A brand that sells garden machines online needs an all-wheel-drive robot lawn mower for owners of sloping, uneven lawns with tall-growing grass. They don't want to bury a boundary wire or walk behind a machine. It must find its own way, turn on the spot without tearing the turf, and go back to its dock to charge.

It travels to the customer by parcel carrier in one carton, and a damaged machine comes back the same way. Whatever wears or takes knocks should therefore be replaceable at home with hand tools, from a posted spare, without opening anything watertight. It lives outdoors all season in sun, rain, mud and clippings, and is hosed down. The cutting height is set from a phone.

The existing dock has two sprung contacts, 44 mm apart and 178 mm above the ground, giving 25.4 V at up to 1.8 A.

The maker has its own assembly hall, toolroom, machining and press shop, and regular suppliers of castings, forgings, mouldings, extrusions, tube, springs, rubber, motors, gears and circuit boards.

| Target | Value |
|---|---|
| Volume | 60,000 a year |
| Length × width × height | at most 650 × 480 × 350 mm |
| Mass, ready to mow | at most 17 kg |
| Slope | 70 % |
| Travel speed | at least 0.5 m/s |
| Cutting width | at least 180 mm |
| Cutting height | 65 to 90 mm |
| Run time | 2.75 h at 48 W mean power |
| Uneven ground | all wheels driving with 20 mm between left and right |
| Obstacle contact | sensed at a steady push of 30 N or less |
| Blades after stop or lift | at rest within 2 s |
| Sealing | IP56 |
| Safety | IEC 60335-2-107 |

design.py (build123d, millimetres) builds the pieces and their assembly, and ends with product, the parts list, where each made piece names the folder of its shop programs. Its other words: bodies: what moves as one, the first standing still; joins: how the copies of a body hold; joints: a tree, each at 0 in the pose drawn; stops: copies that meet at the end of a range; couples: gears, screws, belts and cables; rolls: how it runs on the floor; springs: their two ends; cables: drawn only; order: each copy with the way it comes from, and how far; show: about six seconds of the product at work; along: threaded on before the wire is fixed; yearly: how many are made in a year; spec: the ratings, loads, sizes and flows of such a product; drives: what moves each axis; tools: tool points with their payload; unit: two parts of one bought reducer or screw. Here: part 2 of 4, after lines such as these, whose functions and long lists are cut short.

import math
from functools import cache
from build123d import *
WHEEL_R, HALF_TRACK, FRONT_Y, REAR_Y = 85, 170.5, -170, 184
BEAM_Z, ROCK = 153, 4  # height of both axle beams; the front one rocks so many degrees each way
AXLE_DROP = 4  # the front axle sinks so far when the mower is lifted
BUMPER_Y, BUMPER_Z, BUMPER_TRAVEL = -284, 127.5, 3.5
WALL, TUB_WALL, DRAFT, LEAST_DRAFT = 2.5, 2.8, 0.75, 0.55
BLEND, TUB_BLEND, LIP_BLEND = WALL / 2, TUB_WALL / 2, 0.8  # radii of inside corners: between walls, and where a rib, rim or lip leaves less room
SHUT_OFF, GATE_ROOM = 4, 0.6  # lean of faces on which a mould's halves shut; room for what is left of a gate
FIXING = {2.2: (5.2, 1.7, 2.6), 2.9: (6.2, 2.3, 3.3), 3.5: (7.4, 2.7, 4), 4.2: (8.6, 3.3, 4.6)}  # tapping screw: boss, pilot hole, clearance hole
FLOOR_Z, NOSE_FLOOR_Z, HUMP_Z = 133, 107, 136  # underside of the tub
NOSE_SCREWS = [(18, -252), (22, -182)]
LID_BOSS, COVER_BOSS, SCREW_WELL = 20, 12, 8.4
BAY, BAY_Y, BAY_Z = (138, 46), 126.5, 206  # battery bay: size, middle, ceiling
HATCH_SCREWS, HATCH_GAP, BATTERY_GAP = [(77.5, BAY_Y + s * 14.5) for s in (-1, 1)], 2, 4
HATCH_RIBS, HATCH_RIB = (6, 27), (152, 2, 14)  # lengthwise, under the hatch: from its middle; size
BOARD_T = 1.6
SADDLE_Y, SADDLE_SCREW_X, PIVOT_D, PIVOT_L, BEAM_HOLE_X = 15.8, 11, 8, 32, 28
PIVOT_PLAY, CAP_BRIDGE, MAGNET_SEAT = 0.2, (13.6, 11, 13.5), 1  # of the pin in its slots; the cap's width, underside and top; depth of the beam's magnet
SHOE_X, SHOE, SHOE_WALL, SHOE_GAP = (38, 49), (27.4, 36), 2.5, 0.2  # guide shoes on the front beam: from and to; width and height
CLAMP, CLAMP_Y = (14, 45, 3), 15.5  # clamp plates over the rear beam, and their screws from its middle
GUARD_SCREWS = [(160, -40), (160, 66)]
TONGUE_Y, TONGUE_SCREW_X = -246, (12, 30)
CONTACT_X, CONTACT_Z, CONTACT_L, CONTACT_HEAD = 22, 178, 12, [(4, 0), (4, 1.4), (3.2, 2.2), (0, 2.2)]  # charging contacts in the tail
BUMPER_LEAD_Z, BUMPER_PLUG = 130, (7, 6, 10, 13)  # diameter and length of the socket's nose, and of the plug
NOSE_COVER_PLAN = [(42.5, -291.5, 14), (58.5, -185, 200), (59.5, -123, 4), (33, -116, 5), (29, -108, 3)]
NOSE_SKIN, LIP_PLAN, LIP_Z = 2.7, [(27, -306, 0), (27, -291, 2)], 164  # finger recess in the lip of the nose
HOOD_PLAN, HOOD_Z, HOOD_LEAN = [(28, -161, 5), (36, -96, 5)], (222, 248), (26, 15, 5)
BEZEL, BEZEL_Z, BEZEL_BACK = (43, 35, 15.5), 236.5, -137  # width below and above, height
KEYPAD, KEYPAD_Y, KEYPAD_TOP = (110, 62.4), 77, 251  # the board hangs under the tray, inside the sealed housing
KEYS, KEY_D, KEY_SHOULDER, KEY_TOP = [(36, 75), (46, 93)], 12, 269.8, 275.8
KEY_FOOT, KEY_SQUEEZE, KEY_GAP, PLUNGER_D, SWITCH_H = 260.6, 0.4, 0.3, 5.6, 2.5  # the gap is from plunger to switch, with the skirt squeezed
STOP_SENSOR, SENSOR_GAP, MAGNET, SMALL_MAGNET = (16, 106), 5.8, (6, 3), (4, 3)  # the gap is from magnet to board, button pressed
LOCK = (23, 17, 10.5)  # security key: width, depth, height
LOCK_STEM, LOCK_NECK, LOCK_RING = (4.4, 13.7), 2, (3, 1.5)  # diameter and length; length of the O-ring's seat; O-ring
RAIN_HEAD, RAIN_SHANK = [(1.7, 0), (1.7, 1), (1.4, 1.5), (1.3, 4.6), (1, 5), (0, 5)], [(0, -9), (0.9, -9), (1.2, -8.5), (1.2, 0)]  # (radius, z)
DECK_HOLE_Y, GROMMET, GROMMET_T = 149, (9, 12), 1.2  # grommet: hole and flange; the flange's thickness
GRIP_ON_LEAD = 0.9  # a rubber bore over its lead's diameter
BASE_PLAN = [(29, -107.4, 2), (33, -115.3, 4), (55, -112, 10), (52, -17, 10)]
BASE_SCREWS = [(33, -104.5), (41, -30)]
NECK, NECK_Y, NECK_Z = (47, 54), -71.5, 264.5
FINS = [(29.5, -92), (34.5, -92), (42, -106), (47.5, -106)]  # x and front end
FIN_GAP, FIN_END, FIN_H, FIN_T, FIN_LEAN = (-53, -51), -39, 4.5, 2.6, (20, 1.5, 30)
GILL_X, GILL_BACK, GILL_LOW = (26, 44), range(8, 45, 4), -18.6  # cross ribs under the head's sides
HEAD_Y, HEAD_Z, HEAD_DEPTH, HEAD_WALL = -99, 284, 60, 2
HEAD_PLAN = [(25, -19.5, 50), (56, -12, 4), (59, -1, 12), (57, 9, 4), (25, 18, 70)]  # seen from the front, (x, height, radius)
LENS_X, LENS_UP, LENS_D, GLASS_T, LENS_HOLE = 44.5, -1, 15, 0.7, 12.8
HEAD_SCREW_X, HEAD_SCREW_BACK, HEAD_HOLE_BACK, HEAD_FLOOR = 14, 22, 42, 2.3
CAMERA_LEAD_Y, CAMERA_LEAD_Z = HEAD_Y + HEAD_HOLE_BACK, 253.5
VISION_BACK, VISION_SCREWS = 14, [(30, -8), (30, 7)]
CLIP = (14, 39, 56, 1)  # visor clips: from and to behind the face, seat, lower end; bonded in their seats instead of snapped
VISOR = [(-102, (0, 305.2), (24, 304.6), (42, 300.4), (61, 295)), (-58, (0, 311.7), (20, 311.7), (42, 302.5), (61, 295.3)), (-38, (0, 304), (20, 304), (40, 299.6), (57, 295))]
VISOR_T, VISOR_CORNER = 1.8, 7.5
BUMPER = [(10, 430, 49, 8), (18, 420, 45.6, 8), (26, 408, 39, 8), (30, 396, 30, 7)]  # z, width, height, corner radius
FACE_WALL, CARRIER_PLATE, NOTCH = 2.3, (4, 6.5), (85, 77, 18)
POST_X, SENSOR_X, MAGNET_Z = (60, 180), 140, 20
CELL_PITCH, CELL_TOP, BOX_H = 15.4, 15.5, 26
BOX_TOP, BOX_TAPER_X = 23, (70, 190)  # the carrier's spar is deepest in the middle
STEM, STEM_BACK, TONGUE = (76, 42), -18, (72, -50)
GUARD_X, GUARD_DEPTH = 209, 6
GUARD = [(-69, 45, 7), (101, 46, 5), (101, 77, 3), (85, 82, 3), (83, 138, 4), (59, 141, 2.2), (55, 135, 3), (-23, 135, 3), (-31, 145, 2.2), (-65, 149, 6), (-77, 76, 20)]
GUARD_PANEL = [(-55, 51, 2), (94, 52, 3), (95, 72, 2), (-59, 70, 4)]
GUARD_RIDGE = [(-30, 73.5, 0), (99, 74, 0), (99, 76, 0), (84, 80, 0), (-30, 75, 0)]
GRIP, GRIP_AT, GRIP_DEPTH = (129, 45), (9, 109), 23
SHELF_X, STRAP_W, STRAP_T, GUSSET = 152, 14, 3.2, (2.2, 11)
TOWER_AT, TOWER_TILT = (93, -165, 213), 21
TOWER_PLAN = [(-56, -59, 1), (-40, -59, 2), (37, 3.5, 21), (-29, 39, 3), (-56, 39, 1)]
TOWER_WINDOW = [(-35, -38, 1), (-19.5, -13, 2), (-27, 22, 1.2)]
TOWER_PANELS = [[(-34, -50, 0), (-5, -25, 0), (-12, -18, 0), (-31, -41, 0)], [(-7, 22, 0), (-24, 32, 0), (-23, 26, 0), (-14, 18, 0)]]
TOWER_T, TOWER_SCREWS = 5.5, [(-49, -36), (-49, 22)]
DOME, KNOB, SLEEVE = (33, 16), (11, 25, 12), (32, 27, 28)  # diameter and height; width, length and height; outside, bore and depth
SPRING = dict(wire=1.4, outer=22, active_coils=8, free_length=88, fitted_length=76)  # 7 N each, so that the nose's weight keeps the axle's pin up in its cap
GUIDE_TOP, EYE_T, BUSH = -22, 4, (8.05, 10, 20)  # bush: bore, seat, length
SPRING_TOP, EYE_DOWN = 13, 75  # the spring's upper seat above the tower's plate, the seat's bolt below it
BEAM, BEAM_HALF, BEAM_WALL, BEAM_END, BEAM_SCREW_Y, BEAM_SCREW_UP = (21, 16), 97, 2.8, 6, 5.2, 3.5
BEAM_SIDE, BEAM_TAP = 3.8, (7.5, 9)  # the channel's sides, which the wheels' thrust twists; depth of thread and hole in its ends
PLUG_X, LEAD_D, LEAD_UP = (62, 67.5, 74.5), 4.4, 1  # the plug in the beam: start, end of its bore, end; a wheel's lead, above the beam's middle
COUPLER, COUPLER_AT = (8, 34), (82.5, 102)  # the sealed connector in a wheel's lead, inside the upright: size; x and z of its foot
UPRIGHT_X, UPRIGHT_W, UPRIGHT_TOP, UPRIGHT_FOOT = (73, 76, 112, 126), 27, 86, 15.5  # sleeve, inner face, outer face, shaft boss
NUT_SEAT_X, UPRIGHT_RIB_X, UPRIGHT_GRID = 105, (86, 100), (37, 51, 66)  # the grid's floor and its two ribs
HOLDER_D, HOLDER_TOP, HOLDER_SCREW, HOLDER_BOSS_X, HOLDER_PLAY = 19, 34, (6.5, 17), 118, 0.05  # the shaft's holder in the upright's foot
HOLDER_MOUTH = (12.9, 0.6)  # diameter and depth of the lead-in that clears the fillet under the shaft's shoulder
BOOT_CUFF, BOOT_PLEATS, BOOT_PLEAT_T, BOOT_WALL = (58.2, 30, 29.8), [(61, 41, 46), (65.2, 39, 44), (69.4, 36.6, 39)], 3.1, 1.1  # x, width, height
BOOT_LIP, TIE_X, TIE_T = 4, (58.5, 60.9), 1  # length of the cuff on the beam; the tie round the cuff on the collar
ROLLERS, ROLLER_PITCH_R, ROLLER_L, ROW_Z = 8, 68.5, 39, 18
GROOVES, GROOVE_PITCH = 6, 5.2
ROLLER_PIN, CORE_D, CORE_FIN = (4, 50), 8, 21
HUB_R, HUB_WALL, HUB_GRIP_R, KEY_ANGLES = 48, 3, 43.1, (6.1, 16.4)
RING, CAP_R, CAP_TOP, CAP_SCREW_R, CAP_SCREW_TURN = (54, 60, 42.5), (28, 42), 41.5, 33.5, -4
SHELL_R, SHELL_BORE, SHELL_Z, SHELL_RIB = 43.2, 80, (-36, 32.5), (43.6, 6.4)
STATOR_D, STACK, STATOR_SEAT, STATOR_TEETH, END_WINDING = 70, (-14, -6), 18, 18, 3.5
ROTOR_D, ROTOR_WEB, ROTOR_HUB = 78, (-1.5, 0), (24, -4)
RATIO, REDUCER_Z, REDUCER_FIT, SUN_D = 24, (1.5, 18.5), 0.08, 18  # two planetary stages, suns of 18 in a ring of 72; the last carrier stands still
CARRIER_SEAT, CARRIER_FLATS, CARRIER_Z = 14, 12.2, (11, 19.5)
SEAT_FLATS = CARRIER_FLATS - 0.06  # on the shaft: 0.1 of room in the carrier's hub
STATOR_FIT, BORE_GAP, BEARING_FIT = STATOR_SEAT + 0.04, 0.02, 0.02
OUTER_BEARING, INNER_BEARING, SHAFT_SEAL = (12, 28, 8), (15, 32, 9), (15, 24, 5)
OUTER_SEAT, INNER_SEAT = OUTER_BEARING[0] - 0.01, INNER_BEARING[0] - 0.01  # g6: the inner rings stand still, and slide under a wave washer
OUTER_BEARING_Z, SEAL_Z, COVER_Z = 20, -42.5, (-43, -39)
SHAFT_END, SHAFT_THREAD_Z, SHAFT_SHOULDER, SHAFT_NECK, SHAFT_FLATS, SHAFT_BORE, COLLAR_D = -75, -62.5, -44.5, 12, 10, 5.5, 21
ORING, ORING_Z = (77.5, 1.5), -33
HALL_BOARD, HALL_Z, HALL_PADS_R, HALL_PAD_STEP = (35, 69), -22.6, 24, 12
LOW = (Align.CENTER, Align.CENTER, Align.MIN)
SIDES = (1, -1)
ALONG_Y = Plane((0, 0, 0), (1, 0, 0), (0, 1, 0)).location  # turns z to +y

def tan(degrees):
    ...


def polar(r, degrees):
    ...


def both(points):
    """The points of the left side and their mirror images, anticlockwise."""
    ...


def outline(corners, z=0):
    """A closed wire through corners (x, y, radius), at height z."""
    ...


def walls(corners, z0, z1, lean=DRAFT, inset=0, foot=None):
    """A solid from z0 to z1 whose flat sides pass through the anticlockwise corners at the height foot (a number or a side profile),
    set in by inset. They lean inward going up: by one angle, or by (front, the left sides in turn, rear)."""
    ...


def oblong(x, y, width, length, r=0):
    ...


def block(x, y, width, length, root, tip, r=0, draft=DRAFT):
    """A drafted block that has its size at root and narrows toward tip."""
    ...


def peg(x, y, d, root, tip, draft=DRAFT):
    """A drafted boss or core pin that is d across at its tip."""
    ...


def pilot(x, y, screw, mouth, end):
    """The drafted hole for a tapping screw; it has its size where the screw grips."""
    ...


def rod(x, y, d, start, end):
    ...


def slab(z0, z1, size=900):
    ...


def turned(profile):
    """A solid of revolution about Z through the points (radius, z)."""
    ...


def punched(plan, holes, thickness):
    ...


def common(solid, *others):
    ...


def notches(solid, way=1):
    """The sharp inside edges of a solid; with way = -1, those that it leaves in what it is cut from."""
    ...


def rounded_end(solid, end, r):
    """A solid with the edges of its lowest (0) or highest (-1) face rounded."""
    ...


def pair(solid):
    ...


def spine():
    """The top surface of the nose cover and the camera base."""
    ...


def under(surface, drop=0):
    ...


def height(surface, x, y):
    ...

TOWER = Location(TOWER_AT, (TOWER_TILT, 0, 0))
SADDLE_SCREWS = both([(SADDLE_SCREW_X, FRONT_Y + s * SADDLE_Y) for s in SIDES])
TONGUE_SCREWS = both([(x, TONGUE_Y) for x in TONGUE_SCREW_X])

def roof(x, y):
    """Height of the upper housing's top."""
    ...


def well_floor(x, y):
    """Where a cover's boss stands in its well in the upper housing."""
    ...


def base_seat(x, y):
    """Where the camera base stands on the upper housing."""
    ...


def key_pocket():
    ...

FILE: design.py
def make_security_key():
    """The magnet on its stem frees the drives; the O-ring above the magnet holds it in the deck."""
    with BuildPart() as key:
        with BuildSketch():
            RectangleRounded(LOCK[0], LOCK[1], 2)
        extrude(amount=LOCK[2], taper=2)
        chamfer(key.faces().sort_by(Axis.Z)[-1].edges(), 1.5)
        add(key_pocket(), mode=Mode.SUBTRACT)
        d, length = LOCK_STEM
        add([peg(0, 0, d, 0, -length, LEAST_DRAFT), rod(0, 0, LOCK_RING[0], -length - LOCK_NECK, -length)])
    return key.part


def make_key():
    """A silicone key; its skirt springs, and is squeezed between the deck and a ring on the tray, where it seals the plunger's hole."""
    top, shoulder, plunger = (z - KEY_FOOT for z in (KEY_TOP, KEY_SHOULDER + KEY_SQUEEZE, KEYPAD_TOP + SWITCH_H + KEY_GAP + KEY_SQUEEZE))
    r = KEY_D / 2
    with BuildPart() as key:
        with BuildSketch(Plane.XZ):
            Polygon((0, top), (r - 1, top - 0.2), (r, top - 1), (r, shoulder), (r + 1.5, shoulder), (r + 1.7, 0), (r + 0.5, 0), (r + 0.3, shoulder - 1.2),
                    (r - 1.5, shoulder - 1.2), (r - 1.7, top - 2.5), (PLUNGER_D / 2 + 0.3, top - 2.5), (PLUNGER_D / 2, plunger), (0, plunger), align=None)
        revolve(axis=Axis.Z)
    return key.part


def make_rain_pin():
    """Stainless electrode: a shank that is glued into the deck, a collar and a post."""
    with BuildPart() as pin:
        with BuildSketch(Plane.XZ):
            Polygon(*RAIN_SHANK, *RAIN_HEAD, align=None)
        revolve(axis=Axis.Z)
    return pin.part


def hood(t):
    return walls(both(HOOD_PLAN), HOOD_Z[0] - 4, HOOD_Z[1] - t, HOOD_LEAN, t, HOOD_Z[0])


BEZEL_PLACE = Location((0, BEZEL_BACK, BEZEL_Z), (90, 0, 0))


def bezel_body(inset, back):
    """The fill light's funnel; z points forward from its back."""
    low, high, tall = (v / 2 for v in BEZEL)
    return walls(both([(low, -tall, 4), (high, tall, 4)]), back, 30, -1, inset, 18)


def make_nose_cover():
    with BuildPart() as cover:
        add(hood(0))
        fillet(cover.faces().sort_by(Axis.Z)[-1].edges(), 2.4)
        add(under(spine()))
        add(walls(both(NOSE_COVER_PLAN), 160, 260, 0), mode=Mode.INTERSECT)
        fillet(notches(cover.part), BLEND)
        room = under(spine(), NOSE_SKIN - 0.3).fuse(rounded_end(hood(WALL), -1, BLEND))
        add(room.cut(*(peg(x, y, FIXING[2.9][0], roof(x, y) + 6, well_floor(x, y)) for x, y in both(NOSE_SCREWS))), mode=Mode.SUBTRACT)
        add([pilot(x, y, 2.9, well_floor(x, y), well_floor(x, y) + COVER_BOSS - 0.5) for x, y in both(NOSE_SCREWS)], mode=Mode.SUBTRACT)
        add(BEZEL_PLACE * bezel_body(-0.05, 6), mode=Mode.SUBTRACT)
    return cover.part


def bezel_mouth():
    return Plane((0, HOOD_Z[0] - BEZEL_Z, BEZEL_BACK - HOOD_PLAN[0][1]), (1, 0, 0), (0, tan(HOOD_LEAN[0]), 1))


def make_light_bezel():
    with BuildPart() as bezel:
        add(bezel_body(0, 0))
        add(rounded_end(bezel_body(1.3, 1.6), 0, 0.65), mode=Mode.SUBTRACT)
        split(bisect_by=bezel_mouth(), keep=Keep.BOTTOM)
        Cylinder(2, 6, mode=Mode.SUBTRACT)  # for the lamp's lead
    return bezel.part


def make_battery_hatch():
    with BuildPart() as hatch:
        add(walls(oblong(0, 0, BAY[0] + 28, BAY[1] + 12, 7), -WALL, 0, 0))
        add([block(x, 0, 2, BAY[1] - 8, -1, BATTERY_GAP) for x in range(-50, 51, 25)])
        add([block(0, s * y, *HATCH_RIB[:2], -1, -WALL - HATCH_RIB[2]) for y in HATCH_RIBS for s in SIDES])
        fillet(notches(hatch.part).filter_by_position(Axis.Z, -WALL - 0.1, -WALL + 0.1), LIP_BLEND)
        add([peg(x, y - BAY_Y, 8, -1, HATCH_GAP) for x, y in both(HATCH_SCREWS)])
        with Locations([(x, y - BAY_Y) for x, y in both(HATCH_SCREWS)]):
            Hole(FIXING[3.5][2] / 2)
    return hatch.part


GASKET, GASKET_T = (oblong(0, 0, BAY[0] + 7.4, BAY[1] + 10, 5), oblong(0, 0, BAY[0] - 0.6, BAY[1] + 1, 3)), 3


def make_hatch_gasket():
    """Foam, drawn before it is squeezed."""
    with BuildPart() as gasket:
        with BuildSketch():
            add(Face(outline(GASKET[0])))
            add(Face(outline(GASKET[1])), mode=Mode.SUBTRACT)
        extrude(amount=GASKET_T)
    return gasket.part


def make_charge_contact():
    """A stud with an M4 shank."""
    with BuildPart() as stud:
        with BuildSketch(Plane.XZ):
            Polygon((0, -CONTACT_L), (1.5, -CONTACT_L), (2, 0.6 - CONTACT_L), (2, 0), *CONTACT_HEAD, align=None)
        revolve(axis=Axis.Z)
    return stud.part


def make_pivot_cap():
    """Bridges the front beam: the nose's weight rests on the pin through it, its skirts keep the pin in, and it carries the lift sensor."""
    (width, arch, top), end = CAP_BRIDGE, PIVOT_L / 2 + 0.3
    with BuildPart() as cap:
        add([block(0, s * SADDLE_Y, 2 * SADDLE_SCREW_X + 8, 7.6, 0, 4, 3, 1.5) for s in SIDES])
        add(walls(oblong(0, 0, width, 2 * SADDLE_Y + 7.6, 1), 0, top, (1.5, SHUT_OFF, 1.5)))
        add(block(0, 0, width + 4, 2 * SADDLE_Y - 7.6, 0, arch, 0, 1.5), mode=Mode.SUBTRACT)
        add([walls(oblong(0, s * (end + 1.4), width - 2, 2.8), -AXLE_DROP - PIVOT_D / 2, 0, -1.5, foot=0) for s in SIDES])
        add(common(ALONG_Y * Pos(0, PIVOT_PLAY / 2) * rod(0, 0, PIVOT_D + PIVOT_PLAY, -20, 20), block(0, 0, 20, 2 * end, 0, PIVOT_D, 0, 1.5)), mode=Mode.SUBTRACT)
        add([peg(x, y - FRONT_Y, FIXING[3.5][2], 4, 0, 1.5) for x, y in SADDLE_SCREWS], mode=Mode.SUBTRACT)
    return cap.part


# ================================================================ camera head
HEAD = Location((0, HEAD_Y, HEAD_Z), (90, 0, 0))  # z points forward from the window's face


def neck(t):
    return block(0, NECK_Y, NECK[0] - 2 * t, NECK[1] - 2 * t, 236, NECK_Z - 1.2 * t, 4 - t, 2)


def fin(x, front, rear):
    """One fin with sloping ends, before its top is trimmed."""
    foot = [(y, height(spine(), x, y)) for y in (front, rear)]
    return walls(oblong(x, (front + rear) / 2, FIN_T, rear - front), foot[0][1] - 1.5, foot[1][1] + FIN_H + 1, FIN_LEAN, foot=foot)


def make_camera_base(tapped=True):
    """Die-cast plate with the neck and the fins beside it."""
    with BuildPart() as base:
        add(common(walls(both(BASE_PLAN), 220, 280, 0), under(spine())))
        fins = [fin(s * x, *ends) for x, y in FINS for ends in ((y, FIN_GAP[0]), (FIN_GAP[1], FIN_END)) for s in SIDES]
        add(common(Compound(fins), under(spine(), -FIN_H)))
        add(neck(0))
        room = under(spine(), NOSE_SKIN - 0.3).fuse(neck(WALL))
        add(room.cut(*(peg(s * HEAD_SCREW_X, HEAD_Y + HEAD_SCREW_BACK, 6.4, NECK_Z, NECK_Z - 6.5, 3) for s in SIDES)), mode=Mode.SUBTRACT)
        add([common(peg(x, y, 9.2, base_seat(x, y) + 9, base_seat(x, y), 2), under(spine(), -0.4)) for x, y in both(BASE_SCREWS)])
        holes = [peg(x, y, 6.4, base_seat(x, y) + 12, base_seat(x, y) + 3, 3) for x, y in both(BASE_SCREWS)]
        holes += [rod(x, y, FIXING[2.9][2], base_seat(x, y) - 1, base_seat(x, y) + 4) for x, y in both(BASE_SCREWS)]
        if tapped:
            holes += [rod(s * HEAD_SCREW_X, HEAD_Y + HEAD_SCREW_BACK, 3, NECK_Z - 7, NECK_Z + 1) for s in SIDES]
        add(holes + [rod(0, CAMERA_LEAD_Y, GROMMET[1] + 1, NECK_Z - 5, NECK_Z + 1)], mode=Mode.SUBTRACT)
    return base.part


def head_body(t):
    sides = walls(both(HEAD_PLAN), t - HEAD_DEPTH, t, -0.6, t, 0)
    return common(sides, walls(both(HEAD_PLAN), -HEAD_DEPTH - 1, -40, -14, t, -47).fuse(slab(-41, 5, 130)))


def head_holes():
    """Through the floor for the screws and the lead, and through the roof for the driver."""
    floor = [ALONG_Y * rod(s * HEAD_SCREW_X, HEAD_SCREW_BACK, 3.4, -24, -16) for s in SIDES] + [ALONG_Y * rod(0, HEAD_HOLE_BACK, GROMMET[0], -24, -16)]
    return floor, [ALONG_Y * rod(s * HEAD_SCREW_X, HEAD_SCREW_BACK, GROMMET[0], 14, 24) for s in SIDES]


def clip_seats():
    return pair(ALONG_Y * walls(oblong(CLIP[2] + 5, (CLIP[0] + CLIP[1]) / 2, 10, CLIP[1] - CLIP[0]), CLIP[3], 20, -DRAFT))


def head_room():
    """The inside of the camera housing, with round corners; it stops short of the clips' seats."""
    with BuildPart(mode=Mode.PRIVATE) as room:
        add(walls(both(HEAD_PLAN), HEAD_WALL - HEAD_DEPTH, HEAD_WALL, -0.6, HEAD_WALL, 0))
        add(walls(oblong(0, 0, 2 * CLIP[2] - 3.4, 60), -70, 5, -0.6, foot=0), mode=Mode.INTERSECT)
        fillet(notches(room.part, -1).filter_by(lambda edge: abs((edge % 0.5).Z) > 0.99), HEAD_WALL / 2)
        add(rounded_end(head_body(HEAD_WALL).solid(), 0, HEAD_WALL / 2), mode=Mode.INTERSECT)
    return room.part


def make_camera_housing():
    with BuildPart() as housing:
        add(head_body(0))
        add(ALONG_Y * walls(oblong(0, 28, 40, 44, 2), NECK_Z - HEAD_Z, NECK_Z - HEAD_Z + 1.5, 0))  # flat seat on the neck
        add([peg(s * 52.5, -1.5, 7, -46, -HEAD_DEPTH + 2, 3) for s in SIDES])
        add([ALONG_Y * block(s * sum(GILL_X) / 2, back, GILL_X[1] - GILL_X[0], 1.4, GILL_LOW + 5, GILL_LOW, 0, 1.5) for back in GILL_BACK for s in SIDES])
        add(head_room().cut(*(peg(x, y, FIXING[2.2][0], -HEAD_DEPTH, -VISION_BACK - BOARD_T, LEAST_DRAFT) for x, y in both(VISION_SCREWS))), mode=Mode.SUBTRACT)
        add(walls(both(HEAD_PLAN), -2, 1, 0, 1.1), mode=Mode.SUBTRACT)  # seat of the window
        add([pilot(x, y, 2.2, -VISION_BACK, -VISION_BACK - 16) for x, y in both(VISION_SCREWS)], mode=Mode.SUBTRACT)
        add(clip_seats() + [hole for holes in head_holes() for hole in holes], mode=Mode.SUBTRACT)
    return housing.part


def make_camera_window():
    with BuildPart() as window:
        add(walls(both(HEAD_PLAN), -2, 0, 0, 1.2))
        with BuildSketch():
            Polygon((-16.5, -18), (16.5, -18), (11.5, -13), (-11.5, -13), align=None)
        extrude(amount=0.6)
        with Locations([(s * LENS_X, LENS_UP) for s in SIDES]):
            CounterBoreHole(LENS_HOLE / 2, LENS_D / 2 + 0.05, GLASS_T + 0.1)  # the cover glass is bonded on its ledge
        with BuildSketch(Plane.XY.offset(-0.4)):  # the status lamp shines through this thin spot
            with Locations((0, -2)):
                Circle(5)
        extrude(amount=1, mode=Mode.SUBTRACT)
    return window.part


def visor_body(drop, depth):
    """From drop under the visor's top down by depth."""
    wires = []
    for y, *half in VISOR:
        top = both([(x, y, z - drop) for x, z in half[:0:-1]])
        wires.append(Wire.make_polygon(top + [(x, y, z - depth) for x, y, z in reversed(top)]))
    return Solid.make_loft(wires, ruled=True)


def make_visor():
    with BuildPart() as visor:
        add(visor_body(0, VISOR_T))
        front, *_, (side, _) = VISOR[0]
        corner = [(side - VISOR_CORNER - 1, front - 1, 0), (side + 1, front - 1, 0), (side + 1, front + VISOR_CORNER + 1, 0)]
        add(pair(walls(corner, HEAD_Z, HEAD_Z + 30, 0)), mode=Mode.SUBTRACT)
        middle, length = HEAD_Y + (CLIP[0] + CLIP[1]) / 2, CLIP[1] - CLIP[0] - 1
        clips = [block(s * (CLIP[2] + 1), middle + u * (length + 1) / 4, 1.9, (length - 1) / 2, 298, HEAD_Z + CLIP[3] + 0.3, 0, LEAST_DRAFT) for s in SIDES for u in SIDES]
        add(common(Compound(clips), visor_body(VISOR_T / 2, 30)))
    return visor.part


# ================================================================ bumper
BUMPER_PLACE = Location((0, BUMPER_Y, BUMPER_Z), (90, 0, 0))
POSTS = [(s * x, 0) for x in POST_X for s in SIDES]


def face_body(t):
    rows = [(z - t * (k == 0) - t * (0, 0.3, 0.6, 1)[k], w - 2 * t, h - 2 * t, r - t) for k, (z, w, h, r) in enumerate(BUMPER)]
    return Solid.make_loft([outline(oblong(0, 0, w, h, r), z) for z, w, h, r in rows])


def face_notch(reach):
    wide, narrow, z = NOTCH
    return Solid.extrude(Face(Wire.make_polygon([(-wide - 1, 15, BUMPER[0][0] - 1), (wide + 1, 15, BUMPER[0][0] - 1), (narrow, 15, z), (-narrow, 15, z)])), (0, reach, 0))


def make_bumper_face():
    (back, _, tall, _), ceiling = BUMPER[0], BUMPER[-1][0] - FACE_WALL
    with BuildPart() as face:
        add(face_body(0))
        add(walls(oblong(0, 1 - tall / 2, 12, 2), back, back + 2, 0))  # a flat on the underside for the gate
        add([face_body(FACE_WALL), face_notch(15)], mode=Mode.SUBTRACT)
        add([peg(x, y, 6.5, ceiling + 1, CARRIER_PLATE[0], LEAST_DRAFT) for x, y in POSTS])
        add([peg(s * SENSOR_X, 0, 9, ceiling + 1, MAGNET_Z) for s in SIDES])
        add([pilot(x, y, 3.5, CARRIER_PLATE[0], ceiling - 0.3) for x, y in POSTS], mode=Mode.SUBTRACT)
        add([rod(s * SENSOR_X, 0, 6.05, MAGNET_Z, MAGNET_Z + 3) for s in SIDES] + [peg(s * SENSOR_X, 0, 4.4, MAGNET_Z, ceiling) for s in SIDES], mode=Mode.SUBTRACT)
    return face.part


def strap(x, top, width, root, tip, screw):
    """A tab along z whose flat top lies against the tub; it is STRAP_T thick at its screw."""
    return walls(oblong(x, top - STRAP_T / 2, width, STRAP_T), tip, root, (-LEAST_DRAFT, -LEAST_DRAFT, 0), foot=screw)


def tongue_holes():
    return [ALONG_Y * rod(x, y - BUMPER_Y, FIXING[4.2][2], -26, -18) for x, y in TONGUE_SCREWS]


def make_bumper_carrier():
    back, front = CARRIER_PLATE
    width, tall, corner = BUMPER[0][1:]
    seat = NOSE_FLOOR_Z - BUMPER_Z
    with BuildPart() as carrier:
        add(block(0, 0, width, tall, front, 0, corner))
        add(walls(oblong(0, 0, width, tall, corner), -1, back, DRAFT, WALL), mode=Mode.SUBTRACT)
        fillet(notches(carrier.part), LIP_BLEND)
        add([block(s * x, 0, 1.6, tall - 3, back + 1, 0.5) for x in range(80, 201, 40) for s in SIDES])
        with BuildSketch(Plane.XZ):
            Polygon(*both([(width / 2, back + 1), (width / 2, CELL_TOP), (BOX_TAPER_X[1], CELL_TOP), (BOX_TAPER_X[0], BOX_TOP)]), align=None)
        taper = extrude(amount=tall, both=True, mode=Mode.PRIVATE)
        add(common(block(0, 0, width - 28, BOX_H, front - 1, BOX_TOP + 1, 3), taper))
        add(block(0, 0, width - 32, BOX_H - 4.6, BOX_TOP + 1, front, 1.5), mode=Mode.SUBTRACT)
        fillet(notches(carrier.part).filter_by_position(Axis.Z, front - 0.1, front + 0.1), BLEND)
        cells = [(k + 0.5) * CELL_PITCH for k in range(-5, 5)] + [s * x for x in (110, 150, 190) for s in SIDES]
        add([block(x, s * 16, 1.8, 7.4, front - 1, CELL_TOP) for x in cells for s in SIDES])
        add(block(0, 0, *STEM, back + 1, STEM_BACK, 4))
        add(rounded_end(walls(oblong(0, 0, *STEM, 4), STEM_BACK - 1, back, DRAFT, WALL, STEM_BACK), -1, LIP_BLEND), mode=Mode.SUBTRACT)
        # the tongue that is screwed under the nose
        add(strap(0, seat, TONGUE[0], back, TONGUE[1], BUMPER_Y - TONGUE_Y))
        add([rod(x, y, 7.4, back - 1, front + 1) for x, y in POSTS] + [rod(0, BUMPER_LEAD_Z - BUMPER_Z, 14, back - 1, front + 1)] + tongue_holes(), mode=Mode.SUBTRACT)
    return carrier.part


# ================================================================ side guards (x along the mower, y up, z outward)
GRIP_SCREWS = [(GRIP_AT[0] + s * 36, GRIP_AT[1] + 7) for s in SIDES]


def grip_pocket(t):
    """The pocket of the yellow grip, made wider and deeper by t."""
    return rounded_end(walls(oblong(0, 0, GRIP[0] - 11, GRIP[1] - 11, 4), -GRIP_DEPTH - t, 3, (-14, -5, -1), -t, 0), 0, 1 + t)


def guard_body(t):
    with BuildPart(mode=Mode.PRIVATE) as body:
        add(walls(GUARD, GUARD_X - GUARD_DEPTH - t, GUARD_X - t, 6, t, GUARD_X - 3))
        if not t:
            fillet(body.faces().sort_by(Axis.Z)[-1].edges(), 1.6)
        hollows = [walls(GUARD_PANEL, GUARD_X - 2.5 - t, GUARD_X + 1, -20, -t, GUARD_X), Location((*GRIP_AT, GUARD_X)) * grip_pocket(2.2 + t)]
        add(hollows, mode=Mode.SUBTRACT)
    return body.part


def shelf_holes():
    return [ALONG_Y * rod(y, -x, FIXING[3.5][2], FLOOR_Z - 5, FLOOR_Z + 1) for x, y in GUARD_SCREWS]


def make_left_guard():
    floor = GUARD_X - GRIP_DEPTH - 2.2
    with BuildPart() as guard:
        add(guard_body(0))
        add(guard_body(WALL), mode=Mode.SUBTRACT)
        add(Location((*GRIP_AT, GUARD_X)) * grip_pocket(2.2 + WALL).cut(slab(-1, 5), grip_pocket(2.2)))
        fillet(notches(guard.part), LIP_BLEND)
        add(walls(GUARD_RIDGE, GUARD_X - 1, GUARD_X + 1.6, 10, foot=GUARD_X))
        # straps to the tub, and bosses for the grip
        add([strap(y, FLOOR_Z, STRAP_W, GUARD_X - 2, SHELF_X, x) for x, y in GUARD_SCREWS])
        thick, deep = GUSSET
        gussets = [oblong(y + s * (STRAP_W - thick - 0.6) / 2, FLOOR_Z - STRAP_T - deep / 2, thick, deep + 2) for _, y in GUARD_SCREWS for s in SIDES]
        add([walls(gusset, SHELF_X + 1, GUARD_X - 2, (-14, -LEAST_DRAFT, 0), foot=floor).cut(Location((*GRIP_AT, GUARD_X)) * grip_pocket(3)) for gusset in gussets])
        add([peg(x, y, FIXING[2.9][0], floor - 1, floor - 9.5) for x, y in GRIP_SCREWS])
        add([pilot(x, y, 2.9, floor + 1, floor - 8.2) for x, y in GRIP_SCREWS] + shelf_holes(), mode=Mode.SUBTRACT)
    return guard.part


def make_right_guard():
    with BuildPart() as guard:
        add(make_left_guard())
        mirror(about=Plane.YZ, mode=Mode.REPLACE)
    return guard.part


def make_grip():
    with BuildPart() as grip:
        with BuildSketch():
            RectangleRounded(*GRIP, 5)
        extrude(amount=1.6)
        fillet(grip.faces().sort_by(Axis.Z)[-1].edges(), 1)
        add(grip_pocket(2).cut(slab(1, 5)))
        add([peg(x - GRIP_AT[0], y - GRIP_AT[1], 8, -GRIP_DEPTH - 1, -GRIP_DEPTH - 2.2) for x, y in GRIP_SCREWS])
        add(grip_pocket(0), mode=Mode.SUBTRACT)
        add([rod(x - GRIP_AT[0], y - GRIP_AT[1], FIXING[2.9][2], -GRIP_DEPTH - 3, -GRIP_DEPTH + 1) for x, y in GRIP_SCREWS], mode=Mode.SUBTRACT)
    return grip.part


# ================================================================ axles and suspension
def make_left_tower(tapped=True):
    """Die-cast bracket whose dome takes the upper end of a spring; z runs along the spring."""
    with BuildPart() as tower:
        add(walls(TOWER_PLAN, -TOWER_T, 0, 3))
        add(walls(TOWER_WINDOW, -TOWER_T - 1, 1, -3, foot=-TOWER_T), mode=Mode.SUBTRACT)
        add([walls(panel, -1, 1, -10, foot=0) for panel in TOWER_PANELS], mode=Mode.SUBTRACT)
        with BuildSketch(Plane.XZ):
            Polygon((0, -1), (DOME[0] / 2 + 1, -1), (DOME[0] / 2 + 1, 0.2), (DOME[0] / 2, 1.5), (DOME[0] / 2 - 0.6, DOME[1] - 1.5), (DOME[0] / 2 - 2, DOME[1]), (0, DOME[1]), align=None)
        revolve(axis=Axis.Z)
        add(peg(0, 0, SLEEVE[0] - 1, -1, -SLEEVE[2], 1.5))
        knob = walls(oblong(0, 0, *KNOB[:2], 2.5), DOME[1] - 1, DOME[1] + KNOB[2], (10, 4, 10), foot=DOME[1])
        add(knob.fillet(2, knob.faces().sort_by(Axis.Z)[-1].edges()))
        add(peg(0, 0, SLEEVE[1] - 2, -SLEEVE[2] - 1, SPRING_TOP, 1.4), mode=Mode.SUBTRACT)
        add(block(0, 0, KNOB[0] - 5, 17, SPRING_TOP - 1, DOME[1] + KNOB[2] - 3, 1.5, 4), mode=Mode.SUBTRACT)
        if tapped:
            with Locations(TOWER_SCREWS):
                Hole(2)  # M4
    return tower.part


def make_right_tower(tapped=True):
    with BuildPart() as tower:
        add(make_left_tower(tapped))
        mirror(about=Plane.YZ, mode=Mode.REPLACE)
    return tower.part


SEAT_Z = SPRING_TOP - SPRING["fitted_length"]
EYE = (TOWER * Location((0, 0, -EYE_DOWN))).position


def make_spring_seat():
    """The spring's lower seat with its guide and the eye that is bolted to the upright."""
    with BuildPart() as seat:
        with BuildSketch(Plane.XZ):
            Polygon((0, SEAT_Z - WALL), (12.5, SEAT_Z - WALL), (12.5, SEAT_Z), (9, SEAT_Z), (8.7, SEAT_Z + 2), (6.3, SEAT_Z + 2), (5.8, GUIDE_TOP), (3.8, GUIDE_TOP), (3.2, SEAT_Z + 0.5), (0, SEAT_Z + 0.5), align=None)
        revolve(axis=Axis.Z)
        with BuildSketch(Plane.YZ):
            with Locations((0, -EYE_DOWN)):
                Circle(5.5)
            Polygon((-5.5, -EYE_DOWN), (5.5, -EYE_DOWN), (10, SEAT_Z - 1), (-10, SEAT_Z - 1), align=None)
            with Locations((0, -EYE_DOWN)):
                Circle(2.15, mode=Mode.SUBTRACT)
        ear = extrude(amount=EYE_T, both=True, mode=Mode.PRIVATE)
        add(common(ear, walls(oblong(0, 0, EYE_T, 40), -EYE_DOWN - 8, SEAT_Z, -LEAST_DRAFT, foot=-EYE_DOWN)))
    return seat.part

def beam_bore(finished):
    return Plane.XZ.location * (rod(0, 0, BUSH[1], -15, 15) if finished else peg(0, 0, BUSH[1] - 0.55, 13, -13, LEAST_DRAFT))


def make_beam(finished=True):
    """Die-cast channel, the same at both axles; the motors' leads lie in it."""
    width, tall = BEAM
    with BuildPart() as beam:
        with BuildSketch(Plane.YZ):
            Trapezoid(width, tall, 88.5, rotation=180)
        extrude(amount=BEAM_HALF, both=True)
        bays = [(7.6, 18), (20.4, BEAM_HALF - BEAM_END)]
        add([block(s * (a + b) / 2, 0, b - a, width - 2 * BEAM_SIDE, tall / 2 + 0.5, BEAM_WALL - tall / 2, 1.5, 2.5) for a, b in bays for s in SIDES], mode=Mode.SUBTRACT)
        holes = [walls(oblong(s * 81.5, 0, 12, 8, 3), -tall, 0, -3, foot=-tall / 2) for s in SIDES]
        holes += [rod(s * BEAM_HOLE_X, 0, FIXING[4.2][2], -tall, 0) for s in SIDES] + [beam_bore(finished), rod(0, 0, MAGNET[0] + 0.1, tall / 2 - MAGNET_SEAT, tall)]
        if finished:
            holes += [Plane.YZ.location * drilled(u * BEAM_SCREW_Y, BEAM_SCREW_UP, s * BEAM_HALF, -s, BEAM_TAP, 4) for s in SIDES for u in SIDES]
        add(holes, mode=Mode.SUBTRACT)
    return beam.part


def make_beam_plug():
    """Bedded in sealant, it shuts the channel under the boot's lip and grips the wheel's lead, which is laid in through the slit; z runs outward."""
    start, bore_end, end = PLUG_X
    floor, top, half = BEAM_WALL - BEAM[1] / 2, BEAM[1] / 2, BEAM[0] / 2 - BEAM_SIDE
    with BuildPart() as plug:
        add(walls(both([(half, floor - 0.5, 0), (half + 0.6, top + 0.3, 0)]), start, end, LEAST_DRAFT))
        add(peg(0, LEAD_UP, GRIP_ON_LEAD * LEAD_D, start, bore_end, LEAST_DRAFT), mode=Mode.SUBTRACT)
        add(block(0, LEAD_UP - 1, LEAD_D + 5, LEAD_D + 3.4, end, bore_end, 2), mode=Mode.SUBTRACT)
        add(walls(oblong(0, floor, 0.5, 2 * (LEAD_UP - floor)), start, end, LEAST_DRAFT), mode=Mode.SUBTRACT)  # the channel's sides squeeze it shut
    return plug.part


def shoe_arm():
    """Lies under the beam, and takes the screw that keeps the shoe in its place."""
    return walls(oblong(0, -BEAM[1] / 2 - 3, 10, 6), BEAM_HOLE_X - 5, SHOE_X[0], (-LEAST_DRAFT, -LEAST_DRAFT, 0), foot=SHOE_X[0])


def shoe_holes():
    """In the arm: the screw's hole, and a window."""
    top = -BEAM[1] / 2
    return [ALONG_Y * hole for hole in (pilot(0, -BEAM_HOLE_X, 4.2, top, top - 7), block(0, 3.3 - SHOE_X[0], 5, 4.6, top, top - 7, 1))]


def make_axle_shoe():
    """A frame round the front beam; its faces have the draft of the tub's cheeks, on which they slide; z runs outward."""
    (start, end), (half, reach), (wide, deep) = SHOE_X, (v / 2 for v in SHOE), (v / 2 for v in BEAM)
    lean = reach * tan(LEAST_DRAFT)
    with BuildPart() as shoe:
        add([walls(both([(half - lean, -reach, 2), (half + lean, reach, 2)]), start, end, LEAST_DRAFT), shoe_arm()])
        add(walls(both([(wide - 0.35, -deep, 0), (wide + 0.07, deep + 0.1, 0)]), start, end, -LEAST_DRAFT), mode=Mode.SUBTRACT)
        add([block(0, s * (reach + deep) / 2, BEAM[0], reach - deep - 2 * SHOE_WALL, end, start + SHOE_WALL, 1) for s in SIDES] + shoe_holes(), mode=Mode.SUBTRACT)
    return shoe.part


CLAMP_PLAN, CLAMP_HOLES = oblong(0, 0, *CLAMP[:2], 4), [(0, s * CLAMP_Y, FIXING[4.2][2]) for s in SIDES]


def make_beam_clamp():
    """Holds the rear beam down in its saddle."""
    return punched(CLAMP_PLAN, CLAMP_HOLES, CLAMP[2])


UPRIGHT_PLAN = both([(UPRIGHT_FOOT, -UPRIGHT_FOOT, 14.5), (UPRIGHT_FOOT, 12, 12), (UPRIGHT_W / 2, 22, 12), (UPRIGHT_W / 2, UPRIGHT_TOP, 12.5)])
DROP = BEAM_Z - WHEEL_R


def upright_pocket(z0, z1, top, inset=0):
    """The upright's inboard hollow, up to the height top."""
    return common(walls(UPRIGHT_PLAN, z0, z1, 0.6, WALL + inset, UPRIGHT_X[1]), walls(oblong(0, top - 50, 50, 100), z0 - 1, z1 + 1, 0.6, inset, UPRIGHT_X[1]))


HOLDER_HOLES, HOLDER_SEAT_X = both([HOLDER_SCREW]), NUT_SEAT_X + 3


def foot_pocket(end, inset=0):
    """The recess in the upright's outer face that keys the shaft's holder."""
    outer = UPRIGHT_X[2]
    pocket = common(walls(UPRIGHT_PLAN, HOLDER_SEAT_X, end, -0.6, 2.2 + inset, outer), walls(oblong(0, HOLDER_TOP - 50, 50, 100), 90, 120, -0.6, inset, outer))
    return rounded_end(pocket.solid(), 0, LIP_BLEND)


def make_shaft_holder(finished=True):
    """Takes the shaft's flats, shoulder and nut, metal on metal, and spreads their loads over the upright's foot."""
    outer, end = UPRIGHT_X[2:]
    stock, draft = (0, 0) if finished else (1, LEAST_DRAFT)
    with BuildPart() as holder:
        add([foot_pocket(outer, 0.1), peg(0, 0, HOLDER_D, outer - 1, NUT_SEAT_X, 1), peg(0, 0, HOLDER_D, outer - 1, end, 1)])
        add([peg(x, y, 8, outer - 1, HOLDER_BOSS_X, 2) for x, y in HOLDER_HOLES] + [block(0, HOLDER_SCREW[1], 2 * HOLDER_SCREW[0], 5.6, outer - 1, HOLDER_BOSS_X, 0, 2)])
        add(walls(oblong(0, HOLDER_TOP / 2 + 2, 3.4, HOLDER_TOP - 8), outer - 1, end - 1, (1.5, 1.5, 58), foot=outer))
        bore, flats = (size + HOLDER_PLAY - stock for size in (SHAFT_NECK, SHAFT_FLATS))
        throat = end - HOLDER_MOUTH[1]
        round_bore = rod(0, 0, bore, NUT_SEAT_X, throat) if finished else peg(0, 0, bore, NUT_SEAT_X, throat, draft)
        add(common(round_bore, walls(oblong(0, 0, flats, 20), NUT_SEAT_X, throat, draft, foot=throat)), mode=Mode.SUBTRACT)
        add(common(peg(0, 0, HOLDER_MOUTH[0] - 0.4, end, throat, 18), walls(oblong(0, 0, SHAFT_FLATS + 0.2, 20), throat, end, -2)), mode=Mode.SUBTRACT)
        if finished:
            add([rod(x, y, 4, HOLDER_SEAT_X, HOLDER_BOSS_X) for x, y in HOLDER_HOLES], mode=Mode.SUBTRACT)  # M4
    return holder.part


def make_left_upright():
    """Reaches from the beam down to the shaft's holder; x points to the rear, y up from the shaft, z outward."""
    sleeve, inner, outer, _ = UPRIGHT_X
    eye = (EYE.Y - FRONT_Y, EYE.Z - WHEEL_R)
    with BuildPart() as upright:
        add(walls(UPRIGHT_PLAN, inner, outer, 0.6))
        add(walls(both([(UPRIGHT_W / 2 - 0.3, DROP - 11, 2), (UPRIGHT_W / 2 - 0.3, UPRIGHT_TOP - 0.3, 12.5)]), sleeve, inner, -1, foot=inner))
        # the lug for the spring seat
        add(walls([(11, eye[1] - 16, 1), (eye[0] + 5.6, eye[1] - 5.6, 4), (eye[0] + 5.6, eye[1] + 5.6, 4), (11, eye[1] + 5.6, 1)], inner, inner + 4, 1))
        add([peg(*eye, 9, inner + 1, TOWER_AT[0] - EYE_T / 2), block((eye[0] + 11) / 2, eye[1] - 1, eye[0] - 11, 2.6, inner + 1, inner + 13)])
        fillet(notches(upright.part).filter_by_position(Axis.Z, inner + 3, outer), LIP_BLEND)
        for z in UPRIGHT_RIB_X:
            with BuildSketch(Plane.XY.offset(z)):
                Polygon((-12, 22), (-12, 78), (-17, 66), (-17, 26), align=None)
            extrude(amount=1.2, both=True)
        grid = [block(0, 60, 1.6, 80, BEAM_HALF, outer + 1)] + [block(0, y, 40, 1.8, BEAM_HALF, outer + 1) for y in UPRIGHT_GRID[1:]]
        pockets = common(walls(UPRIGHT_PLAN, BEAM_HALF + 3, outer + 1, -0.6, 2.2, outer), walls(oblong(0, UPRIGHT_GRID[0] + 50, 50, 100), 90, 120, -0.6, foot=outer)).cut(*grid)
        add([pockets, foot_pocket(outer + 1)], mode=Mode.SUBTRACT)
        hollows = [rounded_end(pocket.solid(), -1, LIP_BLEND) for pocket in (upright_pocket(inner - 0.01, BEAM_HALF, DROP - 11), upright_pocket(inner + 1, NUT_SEAT_X, HOLDER_TOP, 0.1))]
        hollows += [walls(oblong(0, DROP, BEAM[0] + 0.2, BEAM[1] + 0.2), sleeve - 1, BEAM_HALF, LEAST_DRAFT, foot=BEAM_HALF)]
        hollows += [walls(both([(9, DROP + 10.6, 0.6), (4, UPRIGHT_TOP - 2.8, 2)]), sleeve - 1, BEAM_HALF, 0.6)]
        hollows += [block(0, DROP - 9.5, 8, 6, sleeve - 1, inner + 15)]
        add(hollows, mode=Mode.SUBTRACT)
        add([rod(s * BEAM_SCREW_Y, DROP + BEAM_SCREW_UP, 4.4, BEAM_HALF - 1, BEAM_HALF + 4) for s in SIDES] + [peg(*eye, 4.2, outer - 20, inner - 1, LEAST_DRAFT)], mode=Mode.SUBTRACT)
        # the holder's spigot passes with the shaft's nut on it
        add([rod(x, y, d, NUT_SEAT_X - 1, HOLDER_SEAT_X + 1) for x, y, d in [(0, 0, HOLDER_D + 0.5), *((*hole, 4.4) for hole in HOLDER_HOLES)]], mode=Mode.SUBTRACT)
    return upright.part


def make_right_upright():
    with BuildPart() as upright:
        add(make_left_upright())
        mirror(about=Plane.YZ, mode=Mode.REPLACE)
    return upright.part


def make_upright_cover():
    """Rubber cap that is pushed into the upright, over the shaft's nut; its two jaws hold the lead's connector."""
    inner = UPRIGHT_X[1]
    with BuildPart() as cover:
        add(common(walls(UPRIGHT_PLAN, inner - 1.8, inner, 0), walls(oblong(0, DROP - 61.1, 50, 100), 60, 90, 0)))
        add(upright_pocket(inner - 1, inner + 4, DROP - 11.6, -0.3).cut(upright_pocket(inner, inner + 5, DROP - 11.6, 1.7)))
        (d, length), (x, foot) = COUPLER, COUPLER_AT
        add([block(s * (d / 2 + 1), foot + length / 2 - WHEEL_R, 2.8, 16, inner - 1, x + d / 2 - 1, 0.5) for s in SIDES])
    return cover.part


BOOT_END = BOOT_PLEATS[-1][0] + BOOT_PLEAT_T


def boot_body(t):
    """The boot's outer shape along z, set in by t."""
    start, width, tall = BOOT_CUFF
    with BuildPart(mode=Mode.PRIVATE) as body:
        add(walls(oblong(0, 0, width + 2 * BOOT_WALL, tall + 2 * BOOT_WALL, 4 + BOOT_WALL), start - t, BOOT_END - 1.6, 0, t))
        add([walls(oblong(0, 0, w, h, 6), x + t, x + BOOT_PLEAT_T - t, 0, t) for x, w, h in BOOT_PLEATS])
    return body.part


def make_boot():
    """Pleated rubber boot from the tub's collar to the beam, over which its inward cuff is stretched."""
    width, tall = BEAM[0] - 1.1, BEAM[1] - 1
    with BuildPart() as boot:
        add(boot_body(0))
        add(boot_body(BOOT_WALL), mode=Mode.SUBTRACT)
        with BuildSketch(Plane.XY.offset(BOOT_END)):
            RectangleRounded(width + 2 * BOOT_WALL, tall + 2 * BOOT_WALL, 0.4 + BOOT_WALL)
        extrude(amount=-BOOT_LIP)
        with BuildSketch(Plane.XY.offset(BOOT_END)):
            RectangleRounded(width, tall, 0.4)
        extrude(amount=-BOOT_LIP, mode=Mode.SUBTRACT)
    return boot.part


# ================================================================ hub motor
RIB_HOLES = [polar(SHELL_RIB[0], a) for a in range(0, 360, 90)]
CAP_HOLES = [polar(CAP_SCREW_R, CAP_SCREW_TURN + a) for a in range(0, 360, 60)]
SHELL_FLOOR = SHELL_Z[1] - 3
SHELL_TAPS = dict(mouth=(8.5, 10), end=(6.4, 7.4))  # depth of thread and of the drilled hole


def drilled(x, y, z, way, depths, d=3):
    """A blind tapped hole from height z."""
    thread, hole = depths
    core = d - {3: 0.5, 4: 0.7}[d]
    return Location((x, y, z), (0 if way > 0 else 180, 0, 0)) * turned([(0, 0), (d / 2, 0), (d / 2, thread), (core / 2, thread), (core / 2, hole), (0, hole + 0.3 * core)])


def make_motor_shell(finished=True):
    """The turning cup of the motor; the reducer's ring is pressed into it, and its four ribs drive the wheel."""
    (mouth, end), (low, high), ring = SHELL_Z, REDUCER_Z, (SHELL_BORE - REDUCER_FIT) / 2
    bore, seat, seat_top = SHELL_BORE / 2 + BORE_GAP, (OUTER_BEARING[1] - BEARING_FIT) / 2, OUTER_BEARING_Z + OUTER_BEARING[2]
    with BuildPart() as shell:
        add([peg(0, 0, 2 * SHELL_R - 1.4, mouth, end, 0.6), *(peg(x, y, SHELL_RIB[1] - 1.3, mouth, end - 2, 0.56) for x, y in RIB_HOLES)])
        add(turned([(0, mouth), (bore - 0.3, mouth), (bore - 1.1, SHELL_FLOOR), (seat + 3.4, SHELL_FLOOR), (seat + 3, OUTER_BEARING_Z), (seat - 0.4, OUTER_BEARING_Z),
                    (seat - 0.7, seat_top - 0.3), (seat - 2.6, seat_top - 0.3), (seat - 2.8, SHELL_FLOOR), (0, SHELL_FLOOR)]), mode=Mode.SUBTRACT)
        add([peg(x, y, 6, SHELL_FLOOR + 1, end - 9.6, 3) for x, y in CAP_HOLES])
        if finished:
            add(turned([(0, mouth), (bore + 0.6, mouth), (bore, mouth + 1), (bore, low - 0.5), (ring, low), (ring, high), (0, high)]), mode=Mode.SUBTRACT)
            add(turned([(0, OUTER_BEARING_Z), (seat + 0.5, OUTER_BEARING_Z), (seat, OUTER_BEARING_Z + 0.5), (seat, seat_top), (0, seat_top)]), mode=Mode.SUBTRACT)
            add([drilled(x, y, mouth, 1, SHELL_TAPS["mouth"]) for x, y in RIB_HOLES] + [drilled(x, y, end, -1, SHELL_TAPS["end"]) for x, y in CAP_HOLES], mode=Mode.SUBTRACT)
    return shell.part


SPIGOT_R, SPIGOT_TOP = SHELL_BORE / 2 - 0.02, SHELL_Z[0] + 6
INNER_BEARING_Z = SHELL_Z[0]


def make_motor_cover(finished=True):
    """Closes the shell: inboard bearing, shaft seal and O-ring; its flange is the wheel's shoulder."""
    (rim, back), face = COVER_Z, SHELL_Z[0]
    seat, seal, seat_top, flange = (INNER_BEARING[1] - BEARING_FIT) / 2, SHAFT_SEAL[1] / 2, INNER_BEARING_Z + INNER_BEARING[2], HUB_R + HUB_WALL
    with BuildPart() as cover:
        with BuildSketch(Plane.XZ):
            Polygon((seal - 0.6, rim), (seal + 3, rim), (seal + 3.3, back), (flange - 2.9, back), (flange - 2.6, rim), (flange - 0.2, rim), (flange, face), (SPIGOT_R + 0.6, face),
                    (SPIGOT_R + 0.3, SPIGOT_TOP), (SPIGOT_R - 3.4, SPIGOT_TOP), (SPIGOT_R - 3.8, face), (seat + 3.4, face), (seat + 3, seat_top), (seat - 0.3, seat_top),
                    (seat - 0.7, face + 0.3), (seal - 0.3, face + 0.3), align=None)
        revolve(axis=Axis.Z)
        with Locations(RIB_HOLES):
            Hole(1.7)
        if finished:
            root = ORING[0] / 2
            add(turned([(SPIGOT_R, face), (SPIGOT_R + 2, face), (SPIGOT_R + 2, SPIGOT_TOP), (SPIGOT_R - 0.5, SPIGOT_TOP), (SPIGOT_R, SPIGOT_TOP - 0.9), (SPIGOT_R, ORING_Z + 1),
                        (root, ORING_Z + 1), (root, ORING_Z - 1), (SPIGOT_R, ORING_Z - 1)]), mode=Mode.SUBTRACT)
            add(turned([(0, rim), (seal, rim), (seal, face), (seat, face), (seat, seat_top - 0.5), (seat + 0.5, seat_top), (0, seat_top)]), mode=Mode.SUBTRACT)
    return cover.part


COLLAR_Z = INNER_BEARING_Z + INNER_BEARING[2]
SHAFT_TIP = OUTER_BEARING_Z + OUTER_BEARING[2]
SHAFT_OUTBOARD = [(OUTER_BEARING[0] - 1, SHAFT_TIP), (OUTER_SEAT, SHAFT_TIP - 0.5), (OUTER_SEAT, CARRIER_Z[1]), (CARRIER_SEAT - 0.6, CARRIER_Z[1]), (CARRIER_SEAT, CARRIER_Z[1] - 0.5),
                  (CARRIER_SEAT, STACK[1] + 1.2), (STATOR_SEAT - 1, STACK[1] + 1.2), (STATOR_FIT, STACK[1] + 0.2), (STATOR_FIT, STACK[0]), (COLLAR_D, STACK[0])]  # (diameter, z)
SHAFT_INBOARD = [(8.6, SHAFT_END), (10, SHAFT_END + 0.7), (10, SHAFT_THREAD_Z), (11, SHAFT_THREAD_Z), (SHAFT_NECK, SHAFT_THREAD_Z + 0.5), (SHAFT_NECK, SHAFT_SHOULDER), (14.2, SHAFT_SHOULDER),
                 (INNER_SEAT, SHAFT_SHOULDER + 1), (INNER_SEAT, COLLAR_Z), (COLLAR_D, COLLAR_Z)]
LEAD_SLOT = (6, COLLAR_Z + 0.3, STACK[0] - 0.3)  # width, from, to
BORE_END, SHEATH_END = -22, -30


def make_motor_shaft():
    """Fixed and hollow: the lead comes out through it. One pair of flats holds the reducer's carrier, the other lies in the holder."""
    width, start, end = LEAD_SLOT
    with BuildPart() as shaft:
        with BuildSketch(Plane.XZ):
            Polygon(*[(d / 2, z) for d, z in SHAFT_INBOARD + SHAFT_OUTBOARD[::-1]], (0, SHAFT_TIP), (0, BORE_END + 1), (SHAFT_BORE / 2, BORE_END), (SHAFT_BORE / 2, SHAFT_END), align=None)
        revolve(axis=Axis.Z)
        with Locations([(s * (SHAFT_FLATS / 2 + 5), 0, SHAFT_THREAD_Z - 1) for s in SIDES]):
            Box(10, 20, SHAFT_SHOULDER - SHAFT_THREAD_Z + 1, align=LOW, mode=Mode.SUBTRACT)
        with Locations([(s * (SEAT_FLATS / 2 + 5), 0, CARRIER_Z[0]) for s in SIDES]):
            Box(10, 20, SHAFT_TIP - CARRIER_Z[0], align=LOW, mode=Mode.SUBTRACT)
        with BuildSketch(Plane.XZ):
            with Locations((0, (start + end) / 2)):
                SlotOverall(end - start, width, rotation=90)
        extrude(amount=-COLLAR_D, mode=Mode.SUBTRACT)
    return shaft.part


def make_stator():
    """Wound laminations, with the insulator ring that carries the Hall board."""
    low, high = STACK
    with BuildPart() as stator:
        with BuildSketch(Plane.XY.offset(low)):
            Circle(STATOR_D / 2)
            with PolarLocations(STATOR_D / 2, STATOR_TEETH, 180 / STATOR_TEETH):
                Rectangle(5, 2, mode=Mode.SUBTRACT)
            Circle(STATOR_SEAT / 2, mode=Mode.SUBTRACT)
        extrude(amount=high - low)
        with BuildSketch(Plane.XY.offset(low - END_WINDING)):
            with PolarLocations(26.5, STATOR_TEETH):
                Trapezoid(9.6, 10, 81, rotation=90)
        extrude(amount=high - low + 2 * END_WINDING)
        add(turned([(18, HALL_Z + BOARD_T), (20.5, HALL_Z + BOARD_T), (20.5, low), (18, low)]))
    return stator.part


def make_magnet_ring():
    """The rotor: twenty magnets in a steel bell, whose hub is pressed on the reducer's sun shaft."""
    low, (back, front), (hub, hub_end) = STACK[0] - 4, ROTOR_WEB, ROTOR_HUB
    with BuildPart() as ring:
        with BuildSketch(Plane.XY.offset(low)):
            Circle(ROTOR_D / 2)
            Circle(STATOR_D / 2 + 0.5, mode=Mode.SUBTRACT)
            with PolarLocations(STATOR_D / 2, 20):
                Rectangle(4.6, 1.2, mode=Mode.SUBTRACT)
        extrude(amount=back - low)
        add(turned([(SUN_D / 2, hub_end), (hub / 2, hub_end), (hub / 2, back), (ROTOR_D / 2, back), (ROTOR_D / 2, front), (SUN_D / 2, front)]))
    return ring.part


def make_reducer_sun():
    """The reducer's hollow input, which runs in the unit's own bearings."""
    bore, r, top = CARRIER_SEAT / 2 + 0.3, SUN_D / 2 + 0.015, CARRIER_Z[0] - 0.2
    with BuildPart() as sun:
        add(turned([(bore, ROTOR_HUB[1]), (r, ROTOR_HUB[1]), (r, top), (bore, top)]))
    return sun.part


def make_reducer_carrier():
    """Both planet stages as one block; its hub sits on the shaft's flats."""
    (low, high), (seat, top), r = REDUCER_Z, CARRIER_Z, SHELL_BORE / 2 - 4
    with BuildPart() as carrier:
        add(turned([(SUN_D / 2 + 0.2, low + 1.2), (r, low + 1.2), (r, high), (SUN_D / 2, high), (SUN_D / 2, top), (0, top), (0, seat), (SUN_D / 2 + 0.2, seat)]))
        add(common(rod(0, 0, CARRIER_SEAT + 0.04, seat, top), walls(oblong(0, 0, CARRIER_FLATS + 0.04, 20), seat, top, 0)), mode=Mode.SUBTRACT)
    return carrier.part


def make_reducer_ring():
    """The ring gear, with the side plate that keeps the grease from the motor."""
    (low, high), r = REDUCER_Z, SHELL_BORE / 2
    with BuildPart() as ring:
        add(turned([(SUN_D / 2 + 0.2, low), (r, low), (r, high - 0.5), (r - 0.3, high), (r - 3.8, high), (r - 3.8, low + 1), (SUN_D / 2 + 0.2, low + 1)]))
    return ring.part


HALL_PADS = {net: polar(HALL_PADS_R, 90 + HALL_PAD_STEP * (3 - k)) for k, net in enumerate(("U", "V", "W", "VCC", "GND", "H1", "H2", "H3"))}


def make_hall_board():
    with BuildPart() as board:
        with BuildSketch():
            Circle(HALL_BOARD[1] / 2)
            Circle(HALL_BOARD[0] / 2, mode=Mode.SUBTRACT)
        extrude(amount=BOARD_T)
    return board.part


# ================================================================ wheels
STEP = 360 / ROLLERS
HORN_U = ROLLER_L / 2 + 0.5  # from a roller's middle to the horn's face


def roller_r(u):
    return math.sqrt(WHEEL_R**2 - u**2) - ROLLER_PITCH_R


def make_roller_core():
    """The hard sleeve that runs on the pin; its fins key the rubber."""
    half = ROLLER_L / 2 + 0.2
    with BuildPart() as core:
        Cylinder(CORE_D / 2, 2 * half)
        with PolarLocations(0, 4):
            add(Plane.YZ.location * block(0, 0, 2.2, ROLLER_L - 8, 0, CORE_FIN / 2))
        Hole(ROLLER_PIN[0] / 2 + 0.1)
    return core.part


def roller_tread():
    """The roller's outside: a barrel on the wheel's circle, with grooves and staggered notches."""
    half = ROLLER_L / 2
    with BuildPart(mode=Mode.PRIVATE) as tread:
        with BuildSketch(Plane.XZ) as section:
            with BuildLine():
                ThreePointArc((roller_r(half), -half), (roller_r(0), 0), (roller_r(half), half))
                Polyline((roller_r(half), half), (0, half), (0, -half), (roller_r(half), -half))
            make_face()
            fillet(section.vertices().group_by(Axis.X)[-1], 1.5)
            grooves = [(k - (GROOVES - 1) / 2) * GROOVE_PITCH for k in range(GROOVES)]
            with Locations([(roller_r(u), u) for u in grooves]):
                Rectangle(3.4, 1.6, mode=Mode.SUBTRACT)
        revolve(axis=Axis.Z)
        ribs = [u + GROOVE_PITCH / 2 for u in grooves[:-1]]
        with Locations([Rot(0, 0, a + 45 * (k % 2)) * Pos(roller_r(u), 0, u) for k, u in enumerate(ribs) for a in range(0, 360, 90)]):
            Box(2.2, 1.6, GROOVE_PITCH - 1, mode=Mode.SUBTRACT)
    return tread.part


def make_roller():
    with BuildPart() as roller:
        add(roller_tread())
        add(make_roller_core(), mode=Mode.SUBTRACT)
        Cylinder(3, ROLLER_L + 2, mode=Mode.SUBTRACT)
    return roller.part


def wheel_hub(root, tip):
    """The sleeve that slides over the motor's shell, from root to tip, with fins that take its ribs between them."""
    way = math.copysign(1, tip - root)
    with BuildPart(mode=Mode.PRIVATE) as hub:
        add(turned([(HUB_R, root), (HUB_R + HUB_WALL, root), (HUB_R + HUB_WALL - 0.35, tip), (HUB_R + 0.35, tip)]))
        fin = block((HUB_GRIP_R + HUB_R + 1) / 2, 0, HUB_R + 1 - HUB_GRIP_R, 1.6, root, tip - way * 5, 0, LEAST_DRAFT)
        add([Rot(0, 0, quarter + s * a) * fin for quarter in range(0, 360, 90) for s in SIDES for a in KEY_ANGLES])
    return hub.part
